Small fabrication shops weld short runs of brackets, frames and vehicle parts in steel. Their welders are scarce, and the seams are often out of comfortable reach. They need a six-axis arc welding robot arm that stands on a pedestal beside the fixture. It brings its own MIG torch, wire feeder and wire spool, so that it can be moved to another cell as one unit. The controller, servo drives (200 V) and welding source stand in cabinets of their own.

The arm works two shifts among spatter, fume and grinding dust. A fitter must be able to change a motor on site.

The maker is a machine builder that assembles by hand in batches. It cannot grind gear teeth.

| Need | Target or limit |
|---|---|
| Volume | 600 a year |
| Payload at the tool face, torch included | 8 kg, centred up to 70 mm ahead of the face and 60 mm off its axis |
| Reach, waist axis to wrist centre | 1450 mm |
| Waist | ±170°, 212°/s |
| Shoulder | -85° to +160°, 212°/s |
| Elbow | -150° to +85°, 260°/s |
| Forearm roll | ±170°, 440°/s |
| Wrist bend | ±135°, 380°/s |
| Flange twist | ±210°, 700°/s |
| Repeatability | ±0.1 mm |
| Welding current | 350 A at 60% duty |
| Mass with welding gear | 210 kg at most |
| Protection of the arm | IP54 |
| Pedestal | four M16 anchors on a 260 mm square; foot within 350 mm square, connections may overhang behind |
| Tool face | ISO 9409-1-31.5-4-M5 |
| Wire spool | ISO 544 S200, 5 kg |

# The design

**Where the reach comes from**

I need 1450 mm from the waist axis to the wrist centre. I put the shoulder 150 mm ahead of the waist, make the lower arm 570 mm long, and set the wrist centre 720 mm along a forearm whose axis lies 120 mm above the elbow. Stretched out, that is 150 + 570 + √(720² + 120²) = 1450 mm.

A shoulder on the waist axis would need a 720 mm lower arm. With about 38 kg outboard of it, that adds 38 × 9.81 × 0.15 = 56 Nm to the shoulder, before the longer arm's own weight. The elbow offset also earns its place. The elbow reducer is 133 mm across, and a forearm axis through its centre would leave no straight way for cables down the roll axis.

The worst shoulder load is the arm level and stretched. With estimated masses it is 30 kg × 0.27 m + 20 × 0.60 + 8 × 0.92 + 2 × 1.30 + 8 × 1.47 = 42 kg·m, or 410 Nm. A 6.4 Nm motor through 121:1 at 80% gives 620 Nm, and the reducer is rated at 600. That carries the arm without a balancing spring, so I leave the spring out. The elbow sees about 120 Nm and has 245.

**Getting cables past the waist**

A motor on the waist axis would push the harness outside, where about a metre of cable would sweep round the base among spatter. Instead I use a hollow cycloidal reducer and stand the motor 102 mm off the axis. Its 34-tooth pinion drives a 102-tooth centre gear, and with the reducer's 32.5:1 the total is 97.5:1. A fixed steel tube leads the harness up the middle, and 700 mm of loose loop in the base winds and unwinds.

We cannot grind teeth, so a gear that moves in quenching cannot be corrected. I cut the gears from bar already tempered to 30 HRC, grind their seats, hob the teeth last on those seats and nitride them. The waist mesh then has 0.075 mm of backlash. At full reach that is 0.075 / 76.5 / 32.5 × 1450 = 0.04 mm of the ±0.1 mm allowed. The reducers' lost motion comes on top and isn't worked out yet.

Stretched and loaded, the arm has about 55 kg·m² about the waist. The drive's 1000 Nm peak brings it to 212°/s in 0.2 s.

**A slim forearm that must not tilt**

The roll axis uses a hollow strain wave unit, 50:1, behind a 55:45 spur pair. Its crossed roller bearing allows 187 Nm of tilt in running. Forearm, wrist and payload put 96 Nm on it at rest, and by my estimate 298 Nm when shoulder and elbow accelerate together. A larger unit would thicken the elbow. I add a thin ball bearing 47 mm further out, which takes about 3 kN and leaves the roller near 160 Nm. This sharing needs a test.

The wrist motors could sit behind the elbow and drive through nested shafts. That fills the hollow roll axis and adds gears whose teeth we cannot grind. I put two 100 W motors, 40 mm square, across the wrist fork. Their 1.2 kg costs the shoulder 14 Nm. Each drives through a toothed belt: one to the bend unit, 80:1, the other to a cross shaft and mitre gears for the twist unit, 50:1.

The payload at its stated offsets asks 8 × 9.81 × 0.18 = 14 Nm of the bend axis, about 15 with the wrist's own weight, and 4.7 Nm of the twist. Motor torque times ratio is 27.6 and 16 Nm before losses. Small strain wave units lose much to friction, so I count on 16 and 7 Nm until a bench test says more. Roll has 27 Nm for the same 15.

**Leading 350 A to the torch**

At 60% duty, 350 A heats like 350 × √0.6 = 271 A. Three fine-stranded 25 mm² cores carry it at 3.6 A/mm² and flex better than one thick one. With the wire liner they make a pack some 26 mm thick. The twist unit's output is only 35 mm across, so taking the pack through the wrist would mean much larger units there. I run it outside, 920 mm long, from a feeder on the elbow.

A feeder on the turret would save the shoulder nearly 5 kg, but the torch cable would have to cross shoulder and elbow as well. The spool does stay on the turret, where its 5.3 kg loads only the waist. The torch sits on a side arm, toed in by 20°, so that torch and cable can pass beside the fork. Spool, wire guide, feeder and torch are insulated from the frame, since the wire is live back to the spool.

**Castings and pieces**

At 600 a year, sand casting suits the hollow shapes. The base is grey iron. Turret and lower arm are ductile iron, because the same section in aluminium would bend more than twice as far. The lower arm is a closed box with 10 mm walls, 104 mm across at its waist. The shoulder's 1500 Nm peak puts at most some 19 MPa there (1500 Nm / 80 cm³, with the rounded corners). From the elbow outward every kilogram has a long lever, so housing, forearm, fork and wrist are A356.

Both reducer seats of the lower arm are cut in one set-up, as are both bend seats of the fork. Hubs and sleeves are turned from C45; brackets are laser-cut and bent sheet. Motors, reducers, bearings, belts, mitre gears, feeder, torch and collision sensor are bought. The lip seal on the shoulder's input gear runs at π × 0.040 × 71 = 9 m/s, so that seal and the elbow's are FKM.

**Building and mending it**

The waist reducer goes into the turret, and both go onto the base. Shoulder, lower arm and elbow follow. The wrist is built aside on the bench and bolted on. The forearm's cables are a harness of their own, with two plug pairs behind the elbow's rear cover, so these cables, which twist with the roll axis, can be changed without replacing the rest of the arm's wiring. The three large motors unbolt from outside, and the wrist motors lie under two side covers. The roll motor comes out to the rear, once the rear cover and the bracket that holds the plugs are off. Zero notches in both links of each axis take a gauge blade after a motor change.

**Check against the brief**

- Payload: to be tested on the bend and twist axes, which need 15 of an estimated 16 Nm and 4.7 of an estimated 7. The other axes hold it in static torque with more in hand.
- Reach: met, 1450 mm.
- Travel: missed on the twist, whose ±210° overwinds the torch cable. The other five axes each meet theirs alone, but not in every combination. The controller must bar the torch from the fork beyond about 110° of bend when it is turned inward, the lower arm from the connector box near 160° of shoulder, and the wrist from the turret near 85° of elbow.
- Speed: to be tested. The motors must reach 3450, 4280, 4680, 4480, 5460 and 5900 rpm, waist to twist.
- Repeatability: to be tested.
- Welding current: to be tested. Torch, plugs and terminals are rated for 350 A or more, but the leads' heating in the sleeve is not known.
- Mass: met by estimate, 187 kg of at most 210.
- IP54: to be tested on the arm. The feeder, spool and torch are open.
- Pedestal, tool face and spool: met; the foot is 310 mm square, of 350 allowed, with four 18 mm holes for M16 on a 260 mm square. The tool face has four M5 threads on a 31.5 mm circle, and a 50 mm axle takes the spool's 50.5 mm bore.
- Motor change on site: met by the layout, for all six. The link must be propped first, since the brake leaves with the motor.
- Volume: the processes suit 600 a year; not costed.
- Moving as one unit: missed, since the robot doesn't yet bring the wire liner between spool and feeder. Lifting is not shown either: the foot has threads for four M10 lifting eyes, but they sit below the centre of mass, so the slings and the arm's pose must be worked out and tried.
- Two shifts among spatter and dust: not shown. The lives of reducers, bearings, belts and moving cables must be worked out for that duty.

Four weak spots remain. Roll, bend and twist have no hard stops, so only the controller keeps them in range; they need stops, or a safety-rated limit there, before release. The waist stop bears its drive's peak torque with 55 MPa in the lug. The shoulder's peak puts 1500 / 0.108 = 14 kN on its buffer, whose seat and screw have yet to be calculated. An unbraked run at full speed, about 380 J at the waist, may break them. Stops have to catch the loaded arm at full speed, so both need buffers that absorb such a run. At the waist, ±170° of travel leaves no room for them between lug and stop block, so the block itself must slide against them; their size and stroke, and the arm's clearance beyond its travel, must be worked out and crash-tested. The torch cable bears about ±185° of twist for long life, by estimate, but its ends turn by up to 380° against each other with roll and twist both at their limits, so that corner stays open. It takes 920 × 380 / 185 = 1890 mm of cable, or a limit on roll and twist together, which the buyer has yet to be asked about. Twist alone, at ±210°, is already too much: the cable must grow to at least 920 × 210 / 185 = 1045 mm, its life at that twist be tested, and its longer slack be tried for snagging. And the user has to fit the wire liner between spool and feeder, so the brief's need for a robot that brings its whole wire feed along is missed. The wire in it is live, so the robot must come with an insulating liner fitted. Its length and its way past shoulder and elbow must be worked out, and tried over the full travel of both. Buffers, longer cable and liner must all be in place before release. None of them is in the model yet: it still has a steel-cored buffer at the shoulder, whose jacket is less than 4 mm thick, a fixed stop block without buffers at the waist, the 920 mm torch cable and no liner between spool and feeder.

design.py (build123d, millimetres) builds the pieces and their assembly, and ends with product, the parts list, where each made piece names the folder of its shop programs. Its other words: bodies: what moves as one, the first standing still; joins: how the copies of a body hold; joints: a tree, each at 0 in the pose drawn; couples: gears, screws, belts and cables; order: each copy with the way it comes from, and how far; show: about six seconds of the product at work; stands: false if it is held, hung or bolted down; mounted: what a wall, door or bench holds; yearly: how many are made in a year; spec: the ratings, loads, sizes and flows of such a product; drives: what moves each axis; tools: tool points with their payload; harnesses: wires and cables with their ends, holds and runs, cut to length; tolerances: datums, sizes and fits that matter, by piece. Part 1 of 7:

FILE: design.py
"""Six-axis arc welding robot, 8 kg payload, 1450 mm reach, with MIG torch, wire feeder and spool."""

from bisect import bisect
from functools import cache
from itertools import accumulate
from math import acos, atan2, copysign, cos, degrees, hypot, pi, radians, sin, sqrt, tan
from typing import NamedTuple

from build123d import *


# ---------------------------------------------------------------- kinds of size


class Seat(NamedTuple):
    """A round machined recess or face, cut along axis from top to floor. lead: chamfer of a seat that fits (H7)."""
    axis: str
    d: float
    top: float
    floor: float
    at: tuple = (0, 0)
    lead: float = 0
    island: float = 0


class Pocket(NamedTuple):
    """A machined rectangle from corner lo to corner hi. Without a corner radius it is an open face. band: only its rim is cut, so wide."""
    axis: str
    top: float
    floor: float
    lo: tuple
    hi: tuple
    r: float = 0
    band: float = 0


class Holes(NamedTuple):
    """A hole pattern. kind: drill, ream, sink (flat-bottomed), tap (blind), nut (tapped through), port (mouth tapped)."""
    axis: str
    kind: str
    d: float
    top: float
    floor: float
    points: list


class Turned(NamedTuple):
    """A round piece: (diameter, z) along its outside and along its bore, z rising. edge: chamfer on its corners. groove: (d, from, to) for an O-ring."""
    outside: list
    bore: list = []
    edge: float = 0.5
    groove: tuple = ()


class Bend(NamedTuple):
    """A bend line in the flat; the flap lies left of the way from a to b."""
    a: tuple
    b: tuple
    angle: float


class Sheet(NamedTuple):
    thickness: float
    radius: float
    k: float

    @property
    def allowance(self):
        return pi / 2 * (self.radius + self.k * self.thickness)

    @property
    def setback(self):
        return self.radius + self.thickness


class Servo(NamedTuple):
    """An AC servo motor: square frame, lengths of stator, brake and encoder, pilot, bolt circle, screws, shaft, flange."""
    frame: float
    stator: float
    brake: float
    encoder: float
    pilot: float
    pcd: float
    screw: float
    shaft: float
    shaft_length: float
    flange: float
    key: float
    end_screw: float


class Cycloid(NamedTuple):
    """A cycloidal reducer. Levels run from the case's mounting face toward the output."""
    flange: float
    flange_width: float
    body: float
    back: float
    front: float
    carrier: float
    face: float
    bore: float
    case_screw: float
    case_points: list
    carrier_screw: float
    carrier_points: list


class Wave(NamedTuple):
    """A strain wave unit with crossed roller bearing. Levels run from the ring's input face toward the output."""
    ring: float
    width: float
    output: float
    face: float
    generator: float
    bore: float
    ring_screw: float
    ring_points: list
    output_screw: float
    output_points: list
    dowel: tuple


def polar(r, angle, at=(0, 0)):
    return (at[0] + r * cos(radians(angle)), at[1] + r * sin(radians(angle)))


def ring(pcd, count, first=0.0, at=(0, 0)):
    return [polar(pcd / 2, first + 360 * k / count, at) for k in range(count)]


def triples(pcd, first, step):
    """Three groups of three holes, as on a cycloidal reducer's carrier."""
    return [p for k in (-1, 0, 1) for p in ring(pcd, 3, first + k * step)]


def grown(lo, hi, r, by):
    """A rounded rectangle, larger by so much all round."""
    return (lo[0] - by, lo[1] - by), (hi[0] + by, hi[1] + by), r + by


def zero_notch(axis, top, floor, a, b):
    """A slot 4 wide from a to b. At an axis's zero, one gauge blade enters the slots of both its links."""
    return Pocket(axis, top, floor, (a[0] - 2, a[1] - 2), (b[0] + 2, b[1] + 2), 1.8)


# ---------------------------------------------------------------- standards
PITCH = {3: 0.5, 4: 0.7, 5: 0.8, 6: 1, 8: 1.25, 10: 1.5, 14: 1.5, 16: 1.5}  # ISO 261; M14 and M16 are fine
CLEAR = {3: 3.4, 4: 4.5, 5: 5.5, 6: 6.6, 8: 9, 10: 11}  # ISO 273
CAP_HEAD = {3: (5.5, 2.5), 4: (7, 3), 5: (8.5, 4), 6: (10, 5), 8: (13, 6), 10: (16, 8)}  # ISO 4762: head, key
BUTTON_HEAD = {3: (5.7, 2), 4: (7.6, 2.5), 5: (9.5, 3), 6: (10.5, 4), 8: (14, 5)}  # ISO 7380: head, key
DRILL_POINT, TAP_RUNOUT, PORT_THREAD = 140, 2, 12  # degrees, pitches, mm
DRAFT = 1.5
BACKLASH, MITRE_BACKLASH = 0.025, 0.16  # modules off each gear
DOWEL, DOWEL_DEPTH = 4, 5  # the pins that clock the links
O_RING_DEPTH, THIN_RING_DEPTH = 1.6, 0.8  # of a recess for a cord of 2, and of 1
PRESS, SLIDE, PILOT_PLAY = 0.01, 0.01, 0.08  # N7 seats; H7 seats of floating bearings; pilots of the large reducers

# ---------------------------------------------------------------- axes
SHOULDER_OFFSET, SHOULDER_HEIGHT = 150, 385
ARM_LENGTH, ELBOW_OFFSET, FOREARM_LENGTH, FLANGE_LENGTH = 570, 120, 720, 100
ARM_LEAN, FOREARM_RISE = 31, 33
J2_POSE, J3_POSE = -ARM_LEAN, ARM_LEAN - FOREARM_RISE
J2_RANGE, J3_RANGE = (-85, 160), (-150, 85)
J2_AT, J3_AT, J4_AT = (-SHOULDER_OFFSET, SHOULDER_HEIGHT), (ARM_LENGTH, 0), (ELBOW_OFFSET, 0)

# Link frames: x along the link, z along the joint axis, away from the lower arm's side.
WORLD = Location()
ARM = Plane((J2_AT[0], 0, J2_AT[1]), (sin(radians(ARM_LEAN)), 0, cos(radians(ARM_LEAN))), (0, 1, 0)).location
ELBOW = ARM * Pos(ARM_LENGTH, 0, 0) * Rot(0, 0, -90 - J3_POSE)
FOREARM = ELBOW * Pos(0, ELBOW_OFFSET, 0)
WRIST = FOREARM * Pos(FOREARM_LENGTH, 0, 0)
TOOL = WRIST * Pos(FLANGE_LENGTH, 0, 0)

# ---------------------------------------------------------------- drives: catalogue sizes
J1_MOTOR = Servo(100, 105, 45, 23, 95, 115, 8, 19, 42, 10, 6, 6)
J2_MOTOR = Servo(130, 120, 50, 28, 110, 145, 8, 22, 55, 12, 6, 6)
J3_MOTOR = Servo(80, 90, 32, 22, 70, 90, 6, 19, 35, 8, 6, 6)
J4_MOTOR = Servo(60, 55, 25, 20, 50, 70, 5, 11, 22, 6, 4, 4)
WRIST_MOTOR = Servo(40, 52, 24, 20, 30, 46, 4, 8, 25, 5, 3, 3)
MOTOR_PILOT, MOTOR_SHOULDER = 2.5, 6
J1_REDUCER = Cycloid(222, 22, 182, -18, 40, 150, 48, 52, 10, ring(204, 8, 22.5), 10, ring(118, 12, 15))
J2_REDUCER = Cycloid(183, 22, 150, -22, 42, 128, 49, 41, 8, ring(168, 16, 11.25), 10, triples(92, 60, 23))
J3_REDUCER = Cycloid(133, 20, 113, -20, 36, 94, 43, 31, 5, ring(123, 16, 11.25), 8, triples(66, 0, 28))
J4_REDUCER = Wave(90, 18, 70, 28, 49, 21, 4, ring(81, 8, 22.5), 4, ring(56, 8, 22.5), (28, 0))
J5_REDUCER = Wave(70, 13, 50, 30, 48, 8 - PRESS, 3, ring(62, 8, 22.5), 5, ring(22, 6), (0, 21))
J6_REDUCER = Wave(62, 16, 35, 26.5, 40, 8 - PRESS, 3, ring(54, 8, 22.5), 3, [polar(14, a + b) for a in (90, 180, 270) for b in (-15, 15)], (6.5, 0))
J4_PILOT, J6_PILOT, OUTPUT_PILOT_DEPTH = 40, 20, 2
CARRIER_O_RINGS = {"J1": 96, "J2": 72, "J3": 48}  # bores
J1_RATIO, J2_RATIO, J3_RATIO, J4_RATIO, J5_RATIO, J6_RATIO = 32.5, 121, 108, 50, 80, 50
J1_MODULE, J1_GEAR_TEETH, J1_PINION_TEETH = 1.5, 102, 34
J4_MODULE, J4_GEAR_TEETH, J4_PINION_TEETH = 1, 55, 45
MITRE_MODULE, MITRE_TEETH, MITRE_FRONT, MITRE_BACK = 1, 20, 8, 22
BELT_PITCH, BELT_WIDTH, BELT_THICKNESS, SMALL_PULLEY, LARGE_PULLEY = 3, 6, 1.3, 26, 28
J1_MOTOR_AT = (0, J1_MODULE * (J1_GEAR_TEETH + J1_PINION_TEETH) / 2)
J4_MOTOR_ANGLE = 81
J4_MOTOR_OFFSET = polar(J4_MODULE * (J4_GEAR_TEETH + J4_PINION_TEETH) / 2, J4_MOTOR_ANGLE)
J4_MOTOR_AT = (ELBOW_OFFSET + J4_MOTOR_OFFSET[0], J4_MOTOR_OFFSET[1])
J5_MOTOR_X, J6_MOTOR_X = -100.5, -142.5  # centres for belts of 282 and 363

# ---------------------------------------------------------------- clamps and bumpers
MAIN_CLAMP = (19, 19, 38)  # bore, height of a half, screw spacing
WAIST_CLAMP, LEAD_CLAMP = (24, 19, 38), (15, 13, 30)
CLAMP_WIDTH, SADDLE_FOOT, SADDLE_HEIGHT = 16, 1.5, 5
BUMPER_D, MAIN_BUMPER_D, BUMPER_LENGTH, BUMPER_FLOOR = 22, 24, 18, 5
BUMPER_SPIGOT, BUMPER_SOCKET, BUMPER_THREAD = 18, 5, 22.5  # the steel spigot stands in a socket, which takes the shear


def bumper(d):
    """A cup round an M10 cap screw's head, with a spigot."""
    spigot, foot = BUMPER_SPIGOT - 0.05, 0.5 - BUMPER_SOCKET
    return Turned([(spigot, foot), (spigot, 0), (d, 0), (d, BUMPER_LENGTH)], [(10.5, foot), (10.5, BUMPER_FLOOR), (16.5, BUMPER_FLOOR), (16.5, BUMPER_LENGTH)], 0.4)


def clamp_points(at, clamp=MAIN_CLAMP):
    return [(at[0], at[1] + side * clamp[2] / 2) for side in (-1, 1)]


# ---------------------------------------------------------------- base
BASE_R, BASE_HEIGHT, BASE_INSIDE, BASE_STOCK = 150, 160, 139, 3
FOOT, FOOT_HEIGHT, ANCHOR_SQUARE = 310, 20, 260
DECK_UNDER, DECK_TOP = 70, 96
BOX_FRONT, BOX_BACK, BOX_HALF, BOX_BOTTOM, BOX_TOP, BOX_WALL = 156, 214, 108, 10, 118, 8
BOX_SCREWS = [(y, z) for y in (-99, 99) for z in (19, 109)]
ANCHORS = ring(ANCHOR_SQUARE * sqrt(2), 4, 45)
BASE_DOWELS = [(-80, 144), (80, -144)]
LIFTING_EYES = [(x, y) for x in (-104, 104) for y in (-142, 142)]  # for eye bolts DIN 580 M10, whose rings turn clear of the drum
STOP_X, STOP_Z, STOP_THICKNESS, STOP_HEAD = 150, 135, 25, (11, 25)  # the head's half width, and its top above the screws
STOP_FOOT, STOP_FOOT_THICKNESS, STOP_PAD = (48, 10), 9, 66  # half sizes of the foot, and of the base's pad that it is let into
STOP_SCREWS = [(y, 0) for y in (-39, -21, 21, 39)]
BASE_CLAMP_AT, BASE_CLAMP_Z = (100, 0), 50
J1_FLANGE_Z = 140
J1_CARRIER_Z = J1_FLANGE_Z - J1_REDUCER.face
J1_TUBE_SCREWS = ring(60, 4, 45)
TUBE_O_RING, TUBE_RING_DEPTH = 48.5, 1.2  # a cord of 1.5, squeezed by the tube's flange
COVER_RECESS, BASE_EARTH_AT = 6, polar(43, -60)
DRAIN_R, DRAIN_Y, DRAIN_Z = 43, 149, 81  # old grease leaves J1 under the carrier, by a drilling to the far side
BASE_CUTS = {
    "foot": Pocket("Z", -4, 0, (-160, -160), (165, 160)),
    "cover recess": Seat("Z", 298, 0, COVER_RECESS),
    "deck underside": Seat("Z", 140, DECK_UNDER - 6, DECK_UNDER),
    "tube O-ring recess": Seat("Z", TUBE_O_RING + 3.4, DECK_UNDER, DECK_UNDER + TUBE_RING_DEPTH),
    "earth thread": Holes("Z", "tap", 5, DECK_UNDER, DECK_UNDER + 10, [BASE_EARTH_AT]),
    "clamp pad": Pocket("Z", 44, BASE_CLAMP_Z, (80, -36), (118, 36), 11),
    "clamp threads": Holes("Z", "tap", 5, BASE_CLAMP_Z, BASE_CLAMP_Z + 9, clamp_points(BASE_CLAMP_AT)),
    "cover threads": Holes("Z", "tap", 4, COVER_RECESS, COVER_RECESS + 8, ring(288, 8, 45)),
    "dowel holes": Holes("Z", "ream", 10, 0, FOOT_HEIGHT, BASE_DOWELS),
    "lifting eye threads": Holes("Z", "nut", 10, 0, FOOT_HEIGHT, LIFTING_EYES),
    "rim": Seat("Z", 320, BASE_HEIGHT + 4, BASE_HEIGHT, island=270),
    "deck": Seat("Z", 180, DECK_TOP + 4, DECK_TOP),
    "carrier seat": Seat("Z", J1_REDUCER.carrier, DECK_TOP, J1_CARRIER_Z, lead=0.5),
    "carrier O-ring recess": Seat("Z", CARRIER_O_RINGS["J1"] + 4, J1_CARRIER_Z, J1_CARRIER_Z - O_RING_DEPTH),
    "drain well": Holes("Z", "sink", 8, J1_CARRIER_Z - O_RING_DEPTH, DRAIN_Z, [(0, DRAIN_R)]),
    "J1 zero notch": zero_notch("Z", BASE_HEIGHT, BASE_HEIGHT - 5, (0, 147), (0, 153)),
    "tube seat": Seat("Z", 48, J1_CARRIER_Z - O_RING_DEPTH, DECK_UNDER - 1, lead=0.5),
    "carrier bolt holes": Holes("Z", "drill", 11, J1_CARRIER_Z, DECK_UNDER, J1_REDUCER.carrier_points),
    "anchor spot faces": Holes("Z", "sink", 32, FOOT_HEIGHT + 2, FOOT_HEIGHT - 1.5, ANCHORS),
    "anchor holes": Holes("Z", "drill", 18, 0, FOOT_HEIGHT, ANCHORS),  # for M16
    "box face": Pocket("X", BOX_FRONT + 9, BOX_FRONT, (-160, -1), (160, BASE_HEIGHT + 4)),
    "cable window": Pocket("X", BOX_FRONT, 118, (-62, 18), (62, 68), 12),
    "box threads": Holes("X", "tap", 6, BOX_FRONT, BOX_FRONT - 19, BOX_SCREWS),
    "stop pocket": Pocket("X", BOX_FRONT, STOP_X, (-STOP_FOOT[0] - 0.3, STOP_Z - STOP_FOOT[1] - 4), (STOP_FOOT[0] + 0.3, BASE_HEIGHT - 6), 4.5),
    "stop threads": Holes("X", "nut", 8, STOP_X, BASE_INSIDE - 7, [(y, STOP_Z + z) for y, z in STOP_SCREWS]),
    "drain spot face": Holes("Y", "sink", 22, DRAIN_Y + 4, DRAIN_Y, [(0, DRAIN_Z)]),
    "drain port": Holes("Y", "port", 14, DRAIN_Y, DRAIN_R - 3, [(0, DRAIN_Z)]),
}
GASKET, GASKET_SHEET = 1, 1.5  # closed-cell foam, as squeezed and as cut
BATTERY_AT, BATTERY_WELL = (185, 56), (36, 60)
BATTERY_SCREWS = [(0, -36), (0, 36)]
# The box bears on base and plate with a bare land at each end; the gaskets lie round the lands
PLATE_X, BOX_LAND, BOX_REBATE = BOX_BACK + GASKET, grown(BOX_SCREWS[0], BOX_SCREWS[-1], 0, 5), 12
BOX_EARTH_AT, BOX_EARTH_X, PLATE_EARTH_AT = (-35.5, 26), 184, (-35.5, 100)
BOX_CUTS = {
    "front face": Pocket("X", BOX_FRONT - 4, BOX_FRONT, (-112, 6), (112, 125)),
    "front rebate": Pocket("X", BOX_FRONT, BOX_FRONT + GASKET, *grown(*BOX_LAND, BOX_REBATE), BOX_REBATE),
    "plate face": Pocket("X", PLATE_X + 4, PLATE_X, (-112, 6), (112, 125)),
    "plate rebate": Pocket("X", PLATE_X, BOX_BACK, *grown(*BOX_LAND, BOX_REBATE), BOX_REBATE),
    "screw holes": Holes("X", "drill", 6.6, PLATE_X, BOX_FRONT, BOX_SCREWS),
    "earth spot face": Holes("X", "sink", 14, BOX_EARTH_X + 2, BOX_EARTH_X, [BOX_EARTH_AT]),
    "earth thread": Holes("X", "tap", 5, BOX_EARTH_X, BOX_EARTH_X - 10, [BOX_EARTH_AT]),
    "top": Pocket("Z", BOX_TOP + 6, BOX_TOP, (BOX_FRONT - 1, -112), (BOX_BACK + 1, 112)),
    "battery well": Pocket("Z", BOX_TOP, BOX_TOP - 11, *[tuple(c + s * w / 2 for c, w in zip(BATTERY_AT, BATTERY_WELL)) for s in (-1, 1)], 3.5),
    "battery threads": Holes("Z", "nut", 4, BOX_TOP, BOX_TOP - 16, [(BATTERY_AT[0] + x, BATTERY_AT[1] + y) for x, y in BATTERY_SCREWS]),
    "spare ports": Holes("Z", "nut", 6, BOX_TOP, BOX_TOP - 11, [(166, -32), (191, -32)]),
    "plug spot face": Holes("Y", "sink", 18, -BOX_HALF - 2, -BOX_HALF + 2, [(186, 85)]),
    "plug thread": Holes("Y", "nut", 8, -BOX_HALF + 2, -BOX_HALF + 11, [(186, 85)]),
}
PLATE, CONNECTOR_PLATE = 3, 4
POWER_AT, SIGNAL_AT, EARTH_AT = (-68, 64), (-3, 64), (52, 100)
HAN_CUTOUT, HAN_SCREWS, LEVER_PIVOT = (35, 60), (32, 83), (18, 16)  # rectangular connector, size 10B
BOARD_AT, BOARD_SIZE, BOARD_HOLES, BOARD_THICKNESS, BOARD_POST = (54, 56), (72, 62), (64, 54), 1.6, 8

# ---------------------------------------------------------------- turret
TURRET_UNDER, TURRET_DECK, TURRET_HUMP, TURRET_HUB = 163, 205, 235, 272
TURRET_ROWS = [(161.5, -149, 149, 149), (172, -165, 158, 150.5), (190, -176, 169, 151), (217, -178, 178, 151), (254, -166, 166, 146)]  # z, front, back, half width
SHOULDER_R, CHEEK_NEAR, CHEEK_FAR, CHEEK_EDGE, CHEEK_BLENDS = 94, 38, 30, 14, (40, 9)  # the blends into the deck: near, far
THROAT_X, THROAT_LEAN, THROAT_R = -176, 26, 60  # the cheek's front runs in to a waist above the bowl
# The cheek is a wall with a rim and a rib, open to the far side. The bowl is cored from below, between radial ribs
CHEEK_WALL, CHEEK_PRINT, BOWL_RIB, BOWL_SPAN, BOWL_RIBS = 12, 10, 12, (126, 304), (153, 180, 208, 236, 263, 281)
CHEEK_POCKETS = [[(-163, 222), (-118, 222), (-118, 292), (-160, 286)], [(-108, 222), (-42, 222), (-42, 326), (-57, 356), (-75, 322), (-108, 296)]]
BOWL_HOLLOW = [(114, 125), (129, 125), (129, 172), (141, 172), (141, 197), (99, 197), (99, 174), (114, 170)]  # radius, z
J2_FLANGE_Y, J2_MOTOR_Y, J2_SEAL_Y = -30, 40, 4
J1_GEAR_Z, J1_BEARING_Z = 164, 182
# J1 stop: a lug under the bowl's front meets the base's block at 171 degrees, and bears the drive's peak torque with 55 MPa
STOP_LUG, STOP_LUG_HALF = [(-140, 149), (-164, 149), (-171, 186), (-140, 186)], 12.5
J2_BUMPER_Y, CABLE_WAY_Z = 1 - CHEEK_NEAR, 215
J2_LUG_ANGLES, J2_BUMPER_AT = (93, 12), polar(108, -105, J2_AT)
TURRET_CLAMP_AT = (77, 0)
COVER_Y, COVER_TOP = -178, 241
COVER_SCREWS = [(-15, -127), (25, -127)]
BRACKET_SCREWS = [(84, 72), (128, 72), (84, 108)]
TURRET_CUTS = {
    "hub face": Seat("Z", 290, 128, J1_FLANGE_Z),
    "underside": Seat("Z", 2 * BASE_R + 5, J1_FLANGE_Z, TURRET_UNDER, island=TURRET_HUB),
    "J1 reducer seat": Seat("Z", J1_REDUCER.body, J1_FLANGE_Z, 160, lead=1),
    "bearing seat": Seat("Z", 72 - PRESS, J1_BEARING_Z + 2, J1_BEARING_Z + 9, lead=0.5),
    "tube seal seat": Seat("Z", 62, J1_BEARING_Z + 9, J1_BEARING_Z + 18, lead=0.5),
    "tube bore": Seat("Z", 50, J1_BEARING_Z + 18, CABLE_WAY_Z + 2),
    "J1 reducer threads": Holes("Z", "tap", 10, J1_FLANGE_Z, J1_FLANGE_Z + 21, J1_REDUCER.case_points),
    "J1 zero notch": zero_notch("Z", TURRET_UNDER, TURRET_UNDER + 4, (0, 147), (0, 153)),
    "hump": Pocket("Z", 245, TURRET_HUMP, (52, -150), (185, 150), 11),
    "J1 motor pad": Pocket("Z", 214, TURRET_DECK, (-54, 48), (54, 170), 11),
    "cover pad": Pocket("Z", 214, TURRET_DECK, (-40, -165), (50, -110), 11),
    "J1 motor O-ring recess": Seat("Z", J1_MOTOR.pilot + 2.8, TURRET_DECK, TURRET_DECK - THIN_RING_DEPTH, J1_MOTOR_AT),
    "J1 motor pilot": Seat("Z", J1_MOTOR.pilot, TURRET_DECK - THIN_RING_DEPTH, TURRET_DECK - 3, J1_MOTOR_AT, 0.3),
    "pinion chamber": Seat("Z", 58, TURRET_DECK - 3, 152, J1_MOTOR_AT),
    "J1 motor threads": Holes("Z", "tap", 8, TURRET_DECK, TURRET_DECK - 13, ring(J1_MOTOR.pcd, 4, 45, J1_MOTOR_AT)),
    "bracket threads": Holes("Z", "tap", 8, TURRET_HUMP, TURRET_HUMP - 17, BRACKET_SCREWS),
    "cover threads": Holes("Z", "tap", 6, TURRET_DECK, TURRET_DECK - 12, COVER_SCREWS),
    "clamp threads": Holes("Z", "tap", 5, TURRET_HUMP, TURRET_HUMP - 9, clamp_points(TURRET_CLAMP_AT)),
    "J1 grease spot faces": Holes("Z", "sink", 14, 212, TURRET_DECK, [(10, -76), (32, -70)]),
    "J1 grease ports": Holes("Z", "port", 6, TURRET_DECK, 182, [(10, -76), (32, -70)]),
    "J2 reducer face": Seat("Y", 190, -CHEEK_NEAR - 1, J2_FLANGE_Y, J2_AT),
    "J2 reducer seat": Seat("Y", J2_REDUCER.body, J2_FLANGE_Y, J2_SEAL_Y, J2_AT, 1),
    "J2 seal seat": Seat("Y", 55, J2_SEAL_Y, J2_SEAL_Y + 8, J2_AT, 0.5),
    "J2 reducer threads": Holes("Y", "tap", 8, J2_FLANGE_Y, J2_FLANGE_Y + 16, ring(168, 16, 11.25, J2_AT)),
    "J2 bumper spot face": Holes("Y", "sink", MAIN_BUMPER_D + 4, -CHEEK_NEAR - 1, J2_BUMPER_Y, [J2_BUMPER_AT]),
    "J2 bumper socket": Holes("Y", "sink", BUMPER_SPIGOT, J2_BUMPER_Y, J2_BUMPER_Y + BUMPER_SOCKET, [J2_BUMPER_AT]),
    "J2 bumper thread": Holes("Y", "tap", 10, J2_BUMPER_Y + BUMPER_SOCKET, J2_BUMPER_Y + BUMPER_THREAD, [J2_BUMPER_AT]),
    "J2 zero notch": zero_notch("Y", -CHEEK_NEAR - 1, 3 - CHEEK_NEAR, polar(104, -90, J2_AT), polar(93, -90, J2_AT)),
    "J2 motor face": Seat("Y", 176, J2_MOTOR_Y + 4, J2_MOTOR_Y, J2_AT),
    "J2 motor pilot": Seat("Y", J2_MOTOR.pilot, J2_MOTOR_Y, J2_MOTOR_Y - 4, J2_AT, 0.5),
    "J2 shaft bore": Seat("Y", 46, J2_MOTOR_Y - 4, J2_SEAL_Y + 7, J2_AT),
    "J2 motor threads": Holes("Y", "tap", 8, J2_MOTOR_Y, J2_MOTOR_Y - 16, ring(J2_MOTOR.pcd, 4, 45, J2_AT)),
    "J2 grease ports": Holes("Y", "port", 6, J2_MOTOR_Y, J2_SEAL_Y, ring(143, 2, 90, J2_AT)),
}

# ---------------------------------------------------------------- lower arm
ARM_HUB_Z, ARM_CARRIER_Z, ARM_POCKET_Z, ARM_PARTING, ARM_PAD_Z, ARM_WALL = -75, -79, -101, -112, -158, 10
ARM_ROWS = [(x, -half, half, outer, -78, (5, 6), ARM_PARTING) for x, half, outer in [
    (-88, 88, -156), (28, 83, -158), (62, 67, -158), (95, 61, -158), (155, 58, -157), (320, 52, -156), (450, 55, -155), (ARM_LENGTH + 60, 60, -146)]]
ARM_HOLLOW = (58, 486)
ARM_POCKETS = [((0, 63), (46, 38)), ((ARM_LENGTH, 47), (466, 30))]  # two circles each: x, radius
ARM_SLEEVE_CLAMPS, ARM_LEAD_CLAMPS = [(52, 0), (500, 0)], [(122, 2), (391, 2)]
ARM_FIXTURE = [(x + u, y + v) for x, y in ARM_LEAD_CLAMPS for u, v in ((0, -6), (0, 6))]  # under the clamps
ARM_EARTH_AT = (-6, -16)  # behind the sleeve
# J3 stop: a urethane pad on each side of the arm's lug meets a buffer 2 degrees past the range. At full speed and load it takes up 101 J
# over 10 mm, with about 25 kN
J3_STOP_R, J3_STOP_ANGLE, J3_PAD, J3_PAD_LENGTH = 80, 21, 16, 26
J3_LUG_SPAN, J3_LUG_FOOT, J3_LUG_TOP, J3_NOTCH = (68, 105), -84, -60, (70, 84)
ARM_CUTS = {
    "J2 hub face": Seat("Z", 160, ARM_HUB_Z + 4, ARM_HUB_Z),
    "J3 hub face": Seat("Z", 120, ARM_HUB_Z + 4, ARM_HUB_Z, J3_AT),
    "J2 carrier seat": Seat("Z", J2_REDUCER.carrier, ARM_HUB_Z, ARM_CARRIER_Z, lead=0.5),
    "J3 carrier seat": Seat("Z", J3_REDUCER.carrier, ARM_HUB_Z, ARM_CARRIER_Z, J3_AT, 0.5),
    "J2 O-ring recess": Seat("Z", CARRIER_O_RINGS["J2"] + 4, ARM_CARRIER_Z, ARM_CARRIER_Z - O_RING_DEPTH),
    "J3 O-ring recess": Seat("Z", CARRIER_O_RINGS["J3"] + 4, ARM_CARRIER_Z, ARM_CARRIER_Z - O_RING_DEPTH, J3_AT),
    "J2 zero notch": zero_notch("Z", ARM_HUB_Z, ARM_HUB_Z - 10, (-88, 0), (-71, 0)),
    "J3 zero notch": zero_notch("Z", J3_LUG_TOP + 1, J3_LUG_TOP - 3, (ARM_LENGTH - J3_LUG_SPAN[1], 0), (ARM_LENGTH - J3_NOTCH[0], 0)),
    "gate": Pocket("Z", -40, -128, (-45, 113), (35, 140), 11),
    "J2 bolt face": Seat("Z", 114, ARM_POCKET_Z - 6, ARM_POCKET_Z),
    "J3 bolt face": Seat("Z", 84, ARM_POCKET_Z - 6, ARM_POCKET_Z, J3_AT),
    "lower clamp seat": Pocket("Z", ARM_POCKET_Z - 6, ARM_POCKET_Z, (30, -29), (63, 29), 11),
    "upper clamp seat": Pocket("Z", ARM_POCKET_Z - 6, ARM_POCKET_Z, (482, -29), (520, 29), 11),
    "lower clamp pad": Pocket("Z", ARM_PAD_Z - 4, ARM_PAD_Z, (100, -36), (144, 40), 11),
    "upper clamp pad": Pocket("Z", ARM_PAD_Z - 4, ARM_PAD_Z, (369, -36), (413, 40), 11),
    "fixture holes": Holes("Z", "drill", 8, ARM_PAD_Z, ARM_HUB_Z - 2, ARM_FIXTURE),
    "J2 bolt holes": Holes("Z", "drill", 11, ARM_POCKET_Z, ARM_CARRIER_Z, J2_REDUCER.carrier_points),
    "J3 bolt holes": Holes("Z", "drill", 9, ARM_POCKET_Z, ARM_CARRIER_Z, [(ARM_LENGTH + x, y) for x, y in J3_REDUCER.carrier_points]),
    "earth thread": Holes("Z", "tap", 5, ARM_POCKET_Z, ARM_POCKET_Z + 10, [ARM_EARTH_AT]),
    "grease outlets": Holes("Z", "port", 6, ARM_POCKET_Z, ARM_CARRIER_Z, [(0, 0), J3_AT]),
    "sleeve clamp threads": Holes("Z", "tap", 5, ARM_POCKET_Z, ARM_POCKET_Z + 9, [p for at in ARM_SLEEVE_CLAMPS for p in clamp_points(at)]),
    "lead clamp threads": Holes("Z", "nut", 5, ARM_PAD_Z, ARM_PAD_Z + 15, [p for at in ARM_LEAD_CLAMPS for p in clamp_points(at, LEAD_CLAMP)]),
}

# ---------------------------------------------------------------- elbow housing
ELBOW_BACK, ELBOW_FRONT, ELBOW_TOP, ELBOW_R = -15, 154, 181, 70
ELBOW_ROWS = [(-22, 70, 178, -55, 93, (8, 4), 0), (35, 68, 178, -55, 93, (8, 4), 0), (85, 64, 178, -56, 93, (7, 3.6), 0),
              (112, 63, 177, -56, 88, (4.5, 2.6), 0), (138, 64, 176, -56, 63, (2.4, 2.1), 0), (161, 65, 175, -55, 55, (2, 2), 0)]
ELBOW_ROOM, ROOM_NEAR_R = ((79, -45), (168, 83), 20), 35.5  # corners and radius; the near corners are rounder, to bury a buffer's thread
J3_FLANGE_Z, J3_MOTOR_Z, J3_SEAL_Z = -36, 26, -5
J4_PLATE_X, J4_PLATE_THICKNESS, J4_REDUCER_X, J4_GEAR_X = 76, 8, 114, 88
J4_PLATE_SCREWS = [polar(39, angle) for angle in (0, 135, 225, 315)]
J4_PLATE_DOWELS, J4_CHAMBER_SCREWS = [(-34.5, 0), (0, -36)], [(40, 56), (-26, 62)]  # two more screws flank the pinion
J4_GASKET, J4_GASKET_SHEET = 0.4, 0.5  # oil-proof gasket paper, as squeezed and as cut
J4_SHOULDER_X = J4_PLATE_X + J4_PLATE_THICKNESS + J4_GASKET
J4_SLEEVE_D, J4_SLEEVE_X = 98, J4_REDUCER_X + J4_REDUCER.width
J4_INLET_AT, J4_INLET_Z, J4_OUTLET_AT, J4_OUTLET_Y = (95, 128), 88, (96, -14), 173
J3_BUMPERS, J3_BUMPER_Z = [polar(J3_STOP_R, angle) for angle in (26, 89)], -57.5
# The neck rises from the J3 ring into the barrel, flush with its near side, and carries both buffers. Its heel runs out under the rear cover.
NECK_Z, NECK_FAR, NECK_TOP, NECK_EDGE, HEEL_Y = -54.5, 16, 112, 7, 69
NECK_THROAT, NECK_HEEL = [(63, -24), (91, 36), (126, 70.5)], [(-56, HEEL_Y + 3.5), (-52, 57), (-41, 42)]
NECK_ROLL, NECK_RAMP = (76, 54), (24, 55)  # where the near side starts to curve away toward the nose (x) and the ring (y), and on what radius
SPARE_AT, SPARE_Z = (99, 88), -53  # a plugged thread for the user's fittings
J4_NOTCH_Z = -53
PORT_AT, PORT_Z, PORT_D, GLAND_AT = (50, 134), -58, 80, (44, 142)
PORT_SCREWS, PORT_O_RING = ring(70, 4, 82), 46  # the plate seats on metal
REAR_SCREWS = [(161, -38), (165, 80.5), (86, -38), (82, 80.5)]
SHELF_Z, SHELF_SCREWS = 10, [(x, z) for x in (0, 40) for z in (-25, 25)]
GROMMET_AT, GROMMET_Z = (15, 90), 88
ELBOW_CUTS = {
    "J3 reducer face": Seat("Z", 137, -60, J3_FLANGE_Z),
    "J3 reducer seat": Seat("Z", J3_REDUCER.body, J3_FLANGE_Z, J3_SEAL_Z, lead=1),
    "J3 seal seat": Seat("Z", 42, J3_SEAL_Z, J3_SEAL_Z + 7, lead=0.5),
    "J3 reducer threads": Holes("Z", "tap", 5, J3_FLANGE_Z, J3_FLANGE_Z + 12, J3_REDUCER.case_points),
    "bumper spot faces": Holes("Z", "sink", BUMPER_D + 6, J3_BUMPER_Z - 4, J3_BUMPER_Z, J3_BUMPERS),
    "bumper sockets": Holes("Z", "sink", BUMPER_SPIGOT, J3_BUMPER_Z, J3_BUMPER_Z + BUMPER_SOCKET, J3_BUMPERS),
    "bumper threads": Holes("Z", "tap", 10, J3_BUMPER_Z + BUMPER_SOCKET, J3_BUMPER_Z + BUMPER_THREAD, J3_BUMPERS),
    "J3 zero notch": zero_notch("Z", J3_LUG_TOP + 1, J3_LUG_TOP + 6, (0, -J3_NOTCH[1]), (0, -J3_NOTCH[0])),
    "spare spot face": Holes("Z", "sink", 18, SPARE_Z - 4, SPARE_Z, [SPARE_AT]),
    "spare thread": Holes("Z", "tap", 6, SPARE_Z, SPARE_Z + 10, [SPARE_AT]),
    "port face": Seat("Z", 88, PORT_Z - 4, PORT_Z, PORT_AT),
    "port O-ring recess": Seat("Z", PORT_O_RING + 4, PORT_Z, PORT_Z + O_RING_DEPTH, GLAND_AT),
    "cable port": Seat("Z", 44, PORT_Z + O_RING_DEPTH, -28, GLAND_AT),
    "port threads": Holes("Z", "tap", 4, PORT_Z, PORT_Z + 8.5, [(PORT_AT[0] + x, PORT_AT[1] + y) for x, y in PORT_SCREWS]),
    "J4 zero notch": zero_notch("Z", -59, J4_NOTCH_Z, (ELBOW_FRONT - 10, ELBOW_OFFSET), (ELBOW_FRONT + 1, ELBOW_OFFSET)),
    "J3 motor face": Seat("Z", 116, J3_MOTOR_Z + 4, J3_MOTOR_Z),
    "J3 motor pilot": Seat("Z", J3_MOTOR.pilot, J3_MOTOR_Z, J3_MOTOR_Z - 4, lead=0.5),
    "J3 shaft bore": Seat("Z", 35, J3_MOTOR_Z - 4, J3_SEAL_Z + 6),
    "J3 motor threads": Holes("Z", "tap", 6, J3_MOTOR_Z, J3_MOTOR_Z - 14, ring(J3_MOTOR.pcd, 4, 45)),
    "J3 grease ports": Holes("Z", "port", 6, J3_MOTOR_Z, J3_SEAL_Z, ring(95, 2)),
    "grommet spot face": Holes("Z", "sink", 26, 94, GROMMET_Z, [GROMMET_AT]),
    "grommet hole": Holes("Z", "sink", 18, GROMMET_Z, 68, [GROMMET_AT]),
    "J4 inlet spot face": Holes("Z", "sink", 14, 95, J4_INLET_Z, [J4_INLET_AT]),
    "J4 grease inlet": Holes("Z", "port", 6, J4_INLET_Z, 72, [J4_INLET_AT]),
    "rear face": Pocket("X", ELBOW_BACK - 50, ELBOW_BACK, (HEEL_Y, -70), (198, 108), 11),
    "plate shoulder, near half": Pocket("X", J4_PLATE_X + 2, J4_SHOULDER_X, (80, -44), (167, 30), ROOM_NEAR_R - 1),
    "plate shoulder, far half": Pocket("X", J4_PLATE_X + 2, J4_SHOULDER_X, (80, -28), (167, 82), 20),
    "pinion chamber": Seat("X", 52, J4_SHOULDER_X, 107, J4_MOTOR_AT),
    "cover threads": Holes("X", "tap", 4, ELBOW_BACK, ELBOW_BACK + 9, REAR_SCREWS),
    "nose face": Seat("X", 130, ELBOW_FRONT + 8, ELBOW_FRONT, J4_AT),
    "J4 sleeve seat": Seat("X", J4_SLEEVE_D, ELBOW_FRONT, J4_SLEEVE_X - 1, J4_AT, 1),
    "J4 reducer room": Seat("X", 92, J4_SLEEVE_X - 1, J4_REDUCER_X, J4_AT),
    "J4 reducer pilot": Seat("X", 60, J4_REDUCER_X, J4_PLATE_X + 7, J4_AT, 0.5),
    "J4 reducer threads": Holes("X", "tap", 4, J4_REDUCER_X, J4_REDUCER_X - 8.5, [(ELBOW_OFFSET + y, z) for y, z in J4_REDUCER.ring_points]),
    "plate screw sinks": Holes("X", "sink", 11, J4_REDUCER_X, J4_REDUCER_X - 7, [(ELBOW_OFFSET + y, z) for y, z in J4_PLATE_SCREWS]),
    "plate screw holes": Holes("X", "drill", 6.6, J4_REDUCER_X - 7, J4_SHOULDER_X, [(ELBOW_OFFSET + y, z) for y, z in J4_PLATE_SCREWS]),
    "chamber screw sinks": Holes("X", "sink", 11, 142, J4_REDUCER_X - 2, [(ELBOW_OFFSET + y, z) for y, z in J4_CHAMBER_SCREWS]),
    "chamber screw holes": Holes("X", "drill", 6.6, J4_REDUCER_X - 2, J4_SHOULDER_X, [(ELBOW_OFFSET + y, z) for y, z in J4_CHAMBER_SCREWS]),
    "plate dowel holes": Holes("X", "ream", DOWEL, J4_REDUCER_X, J4_SHOULDER_X, [(ELBOW_OFFSET + y, z) for y, z in J4_PLATE_DOWELS]),
    "shelf pad": Pocket("Y", ELBOW_TOP + 6, ELBOW_TOP, (-16, -32), (58, 52)),
    "shelf threads": Holes("Y", "nut", 6, ELBOW_TOP, ELBOW_ROOM[1][0] - 2, [(x, SHELF_Z + z) for x, z in SHELF_SCREWS]),
    "J4 outlet spot face": Holes("Y", "sink", 14, 179, J4_OUTLET_Y, [J4_OUTLET_AT]),
    "J4 grease outlet": Holes("Y", "port", 6, J4_OUTLET_Y, 143, [J4_OUTLET_AT]),
}
REAR_X, REAR_DEPTH, REAR_SLANT, REAR_GRIP, COVER_STOCK = ELBOW_BACK - GASKET, 34, 12, 17, 2
REAR_GLAND_AT, REAR_GLAND_X = (152, -12), -48
REAR_COVER_CUTS = {
    "joint face": Pocket("X", REAR_X + 4, REAR_X, (66, -60), (182, 98)),
    "screw holes": Holes("X", "drill", 4.5, REAR_X, REAR_X - REAR_GRIP, REAR_SCREWS),
    "screw sinks": Holes("X", "sink", 8, REAR_X - 46, REAR_X - REAR_GRIP, REAR_SCREWS),
    "gland spot face": Holes("X", "sink", 28, REAR_GLAND_X - 4, REAR_GLAND_X, [REAR_GLAND_AT]),
    "gland thread": Holes("X", "nut", 16, REAR_GLAND_X, REAR_GLAND_X + 13, [REAR_GLAND_AT]),
}

# ---------------------------------------------------------------- forearm
FOREARM_SKIRT, FOREARM_ROOT, FOREARM_END, ROOT_PILOT = ELBOW_FRONT + 1, 189, 512, 99  # the skirt covers the J4 bearing's sleeve
FOREARM_SKIN = [(128, 55), (160, 54.5), (185, 53.5), (205, 48.5), (230, 42), (275, 38.5), (350, 37.5), (420, 36.5), (470, 34), (488, 34.5), (503, 40), (519, 40)]  # x, radius
FOREARM_BORE = [(115, 46), (FOREARM_ROOT - 6, 46), (FOREARM_ROOT - 3, 43), (FOREARM_ROOT - 3, 30), (330, 30), (400, 28), (440, 19), (545, 19)]
FOREARM_BOSSES, BUSH_X = [310, 435], 474
ROOT_SCREWS, NECK_SCREWS = ring(89, 6, 30), ring(66, 6, 30)
ROOT_DOWEL, NECK_DOWEL = (42, 0), (32, 0)
ROOT_SEAT_X, NECK_SEAT_X = 198, 501
FOREARM_CUTS = {
    "skirt face": Seat("X", 116, FOREARM_SKIRT - 8, FOREARM_SKIRT),
    "root pilot": Seat("X", ROOT_PILOT, FOREARM_SKIRT, FOREARM_ROOT, lead=0.5),
    "J4 zero notch": zero_notch("Z", -57, J4_NOTCH_Z, (FOREARM_SKIRT - 1, 0), (FOREARM_SKIRT + 8, 0)),
    "root screw holes": Holes("X", "drill", 5.5, FOREARM_ROOT, ROOT_SEAT_X + 1, ROOT_SCREWS),
    "root dowel hole": Holes("X", "ream", DOWEL, FOREARM_ROOT, FOREARM_ROOT + DOWEL_DEPTH + 1, [ROOT_DOWEL]),
    "neck face": Seat("X", 88, FOREARM_END + 8, FOREARM_END),
    "neck pilot": Seat("X", 50, FOREARM_END, FOREARM_END - 4, lead=0.5),
    "neck screw holes": Holes("X", "drill", 5.5, FOREARM_END, NECK_SEAT_X - 1, NECK_SCREWS),
    "neck dowel hole": Holes("X", "ream", DOWEL, FOREARM_END, FOREARM_END - DOWEL_DEPTH, [NECK_DOWEL]),
    **{f"{end} screw pocket {k + 1}": Pocket("Z", copysign(56, z), z - copysign(5, z), (x0, y - (22 if y < -1 else 9)), (x1, y + (22 if y > 1 else 9)), 4.5)
       for end, screws, x0, x1 in (("root", ROOT_SCREWS, ROOT_SEAT_X, 255), ("neck", NECK_SCREWS, 458, NECK_SEAT_X)) for k, (y, z) in enumerate(screws)},
}

# ---------------------------------------------------------------- wrist: widths and inside
FORK_BACK, FORK_SIDE, FORK_GAP, FORK_NOSE = FOREARM_END - FOREARM_LENGTH, 61, 37, 44
FORK_ROWS = [(x, -wide, wide, -high, high, n, 0) for x, wide, high, n in [
    (-216, 40, 40, 2), (-198, 41, 40, 2.1), (-184, 53, 41, 3), (-167, 66, 42, 5.5), (-128, 67, 44, 7), (-40, 67, 44, 7), (FORK_NOSE, 67, 44, 7)]]
FORK_ROOM = [(x, -wide, wide, -high, high, n, 0) for x, wide, high, n in [
    (-245, 19, 19, 2), (-204, 19, 19, 2), (-187, 28, 27, 2.2), (-167, 44, 35, 4), (-128, 45, 37, 5), (-97, 45, 36, 5), (-78.5, 45, 23, 5)]]
FORK_THROAT = [(50, -50), (-94, -50), (-72, -20), (-63, 0), (-72, 20), (-94, 50), (50, 50)]
MOTOR_WINDOW, MOTOR_PLATE_Z, PULLEY_Z = (-165, -78, 21.5), 53, 64
J5_RING_Z, PILOT_BEARING_Z, PIVOT_BEARING_Z = 56, 20.5, -47
PILOT_ROOM, SHIM_PLAY = 1, 0.05  # under the pilot bearing, and what its shim leaves of that
J5_OUTPUT_Z = J5_RING_Z - J5_REDUCER.face
J5_OUTPUT_O_RING, J6_CARRIER_O_RING, J5_CAP_O_RING, J6_RING_O_RING, PIVOT_O_RING = 32, 28, 54, 46, 29.5  # bores
MOTOR_PLATE_SCREWS = [(x, y) for x in (-15.5, 15.5) for y in (-26.5, 26.5)]
WRIST_COVER_SCREWS = [(40, 0), (-45, -33.5), (-45, 33.5), (-121, -35.5), (-121, 35.5)]
WRIST_COVER_BACK, WRIST_COVER_FRONT, WRIST_COVER_HALF, WRIST_COVER_HEIGHT = -172, 43.5, 39, 26
NIPPLE_AT, NIPPLE_Y = (-123, 0), -43
FORK_CUTS = {
    "far side": Pocket("Z", FORK_SIDE + 8, FORK_SIDE, (-188, -46), (46, 46)),
    "far plate recess": Pocket("Z", FORK_SIDE, MOTOR_PLATE_Z, (-166, -32), (-77, 32), 4.5),
    "J5 reducer seat": Seat("Z", J5_REDUCER.ring, FORK_SIDE, J5_RING_Z - J5_REDUCER.width, lead=0.5),
    "J5 output bore": Seat("Z", J5_REDUCER.output + 3, J5_RING_Z - J5_REDUCER.width, FORK_GAP - 1),
    "J5 reducer threads": Holes("Z", "nut", 3, J5_RING_Z - J5_REDUCER.width, FORK_GAP, J5_REDUCER.ring_points),
    "J5 plate threads": Holes("Z", "tap", 3, MOTOR_PLATE_Z, MOTOR_PLATE_Z - 6, [(J5_MOTOR_X + x, y) for x, y in MOTOR_PLATE_SCREWS]),
    "far cover threads": Holes("Z", "tap", 3, FORK_SIDE, FORK_SIDE - 7, WRIST_COVER_SCREWS),
    "near side": Pocket("Z", -FORK_SIDE - 8, -FORK_SIDE, (-188, -46), (46, 46)),
    "near plate recess": Pocket("Z", -FORK_SIDE, -MOTOR_PLATE_Z, (-166, -32), (-77, 32), 4.5),
    "pivot bearing seat": Seat("Z", 47 - PRESS, -FORK_SIDE, -FORK_GAP + 1, lead=0.5),
    "J6 plate threads": Holes("Z", "tap", 3, -MOTOR_PLATE_Z, -MOTOR_PLATE_Z + 6, [(J6_MOTOR_X + x, y) for x, y in MOTOR_PLATE_SCREWS]),
    "near cover threads": Holes("Z", "tap", 3, -FORK_SIDE, -FORK_SIDE + 7, WRIST_COVER_SCREWS),
    "spigot end": Seat("X", 88, FORK_BACK - 9, FORK_BACK - 3),
    "neck face": Seat("X", 92, FORK_BACK - 3, FORK_BACK, island=49.96),
    "neck threads": Holes("X", "tap", 5, FORK_BACK, FORK_BACK + 11, NECK_SCREWS),
    "neck dowel hole": Holes("X", "ream", DOWEL, FORK_BACK, FORK_BACK + DOWEL_DEPTH + 1, [NECK_DOWEL]),
    "nipple spot face": Holes("Y", "sink", 12, NIPPLE_Y - 3, NIPPLE_Y, [NIPPLE_AT]),
    "nipple thread": Holes("Y", "nut", 5, NIPPLE_Y, NIPPLE_Y + 7, [NIPPLE_AT]),
    "J5 zero notch": zero_notch("Y", -45, -41, (0, FORK_GAP - 1), (0, FORK_GAP + 8)),
}
BODY_SIDE, BODY_FRONT, BODY_FLOOR, J6_RING_X, NOSE_TIP = 35, 62, 18, 56, 86
BODY_PORT_Y = 33
BODY_ROWS = [(x, -wide, wide, -high, high, n, 0) for x, wide, high, n in [(-36, 39, 36, 5), (22, 39, 38, 4.5), (44, 38, 37, 2.6), (67, 37, 34, 2)]]
PIVOT_SCREWS = ring(39, 6, 30)

BODY_CUTS = {
    "output side": Pocket("Z", BODY_SIDE + 6, BODY_SIDE, (-38, -40), (68, 40)),
    "output seat": Seat("Z", J5_REDUCER.output, BODY_SIDE, J5_OUTPUT_Z, lead=0.3),
    "output O-ring groove": Seat("Z", J5_OUTPUT_O_RING + 4, J5_OUTPUT_Z, J5_OUTPUT_Z - O_RING_DEPTH, island=J5_OUTPUT_O_RING - 2),
    "pilot bearing seat": Seat("Z", 11 + SLIDE, J5_OUTPUT_Z, PILOT_BEARING_Z - PILOT_ROOM, lead=0.3),
    "shaft hole": Holes("Z", "drill", 8, PILOT_BEARING_Z - PILOT_ROOM, BODY_FLOOR, [(0, 0)]),
    "output screw holes": Holes("Z", "drill", 5.5, J5_OUTPUT_Z, BODY_FLOOR, J5_REDUCER.output_points),
    "dowel hole": Holes("Z", "ream", DOWEL, J5_OUTPUT_Z, J5_OUTPUT_Z - DOWEL_DEPTH, [J5_REDUCER.dowel]),
    "pivot side": Pocket("Z", -BODY_SIDE - 6, -BODY_SIDE, (-38, -40), (68, 40)),
    "pivot seat": Seat("Z", 32, -BODY_SIDE, BODY_FLOOR, lead=0.5),
    "pivot threads": Holes("Z", "tap", 3, -BODY_SIDE, -BODY_SIDE + 7, PIVOT_SCREWS),
    "front face": Seat("X", 80, BODY_FRONT + 6, BODY_FRONT),
    "J6 reducer seat": Seat("X", J6_REDUCER.ring, BODY_FRONT, J6_RING_X - 6, lead=0.5),
    "carrier O-ring recess": Seat("X", J6_CARRIER_O_RING + 4, J6_RING_X - 6, J6_RING_X - 6 - O_RING_DEPTH),
    "carrier bore": Seat("X", 27, J6_RING_X - 6 - O_RING_DEPTH, 8),
    "J6 reducer threads": Holes("X", "tap", 3, J6_RING_X - 6, J6_RING_X - 15, J6_REDUCER.ring_points),
    "inlet spot face": Holes("Y", "sink", 14, 39, BODY_PORT_Y, [(0, 0)]),
    "grease inlet": Holes("Y", "port", 6, BODY_PORT_Y, 14, [(0, 0)]),
    "outlet spot face": Holes("Y", "sink", 14, -39, -BODY_PORT_Y, [(0, 0)]),
    "grease outlet": Holes("Y", "port", 6, -BODY_PORT_Y, -14, [(0, 0)]),
    "J5 zero notch": zero_notch("Y", -39, -29, (0, BODY_SIDE - 6), (0, BODY_SIDE + 1)),
}

# ---------------------------------------------------------------- turned pieces, at their levels along their axes; inside the arm
J1_TUBE_MOUTH = DECK_UNDER - 4
J1_TUBE = Turned([(69, J1_TUBE_MOUTH), (69, DECK_UNDER), (47.96, DECK_UNDER), (47.96, 201)], [(42, J1_TUBE_MOUTH), (42, 201)], 1)
J1_TUBE_HOLES = Holes("Z", "drill", 4.5, J1_TUBE_MOUTH, DECK_UNDER, J1_TUBE_SCREWS)
BASE_CUTS["tube threads"] = Holes("Z", "tap", 4, DECK_UNDER, DECK_UNDER + 8, J1_TUBE_SCREWS)
J1_GEAR = Turned([(156, 0), (156, 15), (60, 15), (60, 18), (55.01, 18), (55.01, 26.5)], [(58, 0), (58, 3), (50, 3), (50, 26.5)])
J1_GEAR_CUTS = {"screw sinks": Holes("Z", "sink", 10, 15, 9, ring(78, 6)), "screw holes": Holes("Z", "drill", 5.5, 9, 0, ring(78, 6))}
J1_PINION = Turned([(30, MOTOR_SHOULDER), (30, 25), (54, 25), (54, 43)], [(19, MOTOR_SHOULDER), (19, 43)])
J4_GEAR = Turned([(57, 0), (57, 10)], [(30, 0), (30, 10)])
J4_PINION = Turned([(22, MOTOR_SHOULDER), (22, 11), (47, 11), (47, 23)], [(11, MOTOR_SHOULDER), (11, 23)])
J4_HUB_X = J4_REDUCER_X + J4_REDUCER.face
# A ball bearing 47 ahead of the reducer's crossed roller takes nearly half of the forearm's tilting moment. Its outer ring floats in the sleeve.
J4_BEARING, J4_BEARING_X, J4_SEAL_X = (70, 90, 10), 170, 158
J4_SLEEVE_FLANGE, J4_SLEEVE_END, J4_SLEEVE_O_RING = J4_SLEEVE_X + 5, J4_BEARING_X + J4_BEARING[2], 94.5
J4_SLEEVE = Turned([(J4_SLEEVE_D - 0.02, J4_SLEEVE_X), (J4_SLEEVE_D - 0.02, ELBOW_FRONT), (97, ELBOW_FRONT + 1), (97, J4_SLEEVE_END)],
                   [(72, J4_SLEEVE_X), (72, J4_SLEEVE_FLANGE), (88.5, J4_SLEEVE_FLANGE), (88.5, J4_SEAL_X), (90 + SLIDE, J4_SEAL_X), (90 + SLIDE, J4_SLEEVE_END)],
                   0.3, (J4_SLEEVE_D - 2 * O_RING_DEPTH, 147, 149.65))
J4_SLEEVE_HOLES = Holes("Z", "drill", 4.5, J4_SLEEVE_X, J4_SLEEVE_FLANGE, J4_REDUCER.ring_points)
J4_HUB_BACK, J4_HUB_FLOOR, J4_HUB_FLANGE = J4_HUB_X - OUTPUT_PILOT_DEPTH, J4_HUB_X + 13, J4_SLEEVE_END + 1
J4_HUB = Turned([(J4_PILOT - 0.02, J4_HUB_BACK), (J4_PILOT - 0.02, J4_HUB_X), (68.5, J4_HUB_X), (69.9, J4_HUB_X + 1.4), (69.9, J4_BEARING_X - 1), (70.01, J4_BEARING_X),
                 (70.01, J4_SLEEVE_END), (75, J4_SLEEVE_END), (75, J4_HUB_FLANGE), (ROOT_PILOT - 0.04, J4_HUB_FLANGE), (ROOT_PILOT - 0.04, FOREARM_ROOT)],
                [(22, J4_HUB_BACK), (22, J4_HUB_FLOOR), (64, J4_HUB_FLOOR), (64, FOREARM_ROOT)])
# Grease stands inside and outside of the hub's joint with the reducer: it is laid in anaerobic flange sealant, with a bead round each screw hole
J4_HUB_CUTS = {
    "screw holes": Holes("Z", "drill", 4.5, J4_HUB_X, J4_HUB_FLOOR, J4_REDUCER.output_points),
    "reducer dowel hole": Holes("Z", "ream", DOWEL, J4_HUB_X, J4_HUB_X + DOWEL_DEPTH, [J4_REDUCER.dowel]),
    "forearm threads": Holes("Z", "nut", 5, FOREARM_ROOT, J4_HUB_FLANGE, ROOT_SCREWS),
    "forearm dowel hole": Holes("Z", "ream", DOWEL, FOREARM_ROOT, FOREARM_ROOT - DOWEL_DEPTH, [ROOT_DOWEL]),
}
J4_TUBE = Turned([(19.96, J4_PLATE_X), (19.96, J4_HUB_BACK + 1), (22.05, J4_HUB_BACK + 1), (22.05, J4_HUB_FLOOR), (27, J4_HUB_FLOOR), (27, J4_HUB_FLOOR + 3)],
                 [(17, J4_PLATE_X), (17, J4_HUB_FLOOR + 3)])
SMALL_SEAT, SLIDING_SEAT = 16 - PRESS / 2, 16 + SLIDE  # for the 688 bearings
# Each mitre gear's far bearing slides in its seat, and the housing's shoulders stand closer than the shaft's by the end play
END_PLAY = 0.08
PIVOT_SHOULDER = PULLEY_Z - 5 - END_PLAY
PIVOT_CIRCLIP_Z = 12 - PIVOT_BEARING_Z
PIVOT_CIRCLIP_GROOVE = (23.9, PIVOT_CIRCLIP_Z, PIVOT_CIRCLIP_Z + 1.3)  # DIN 471 25x1.2
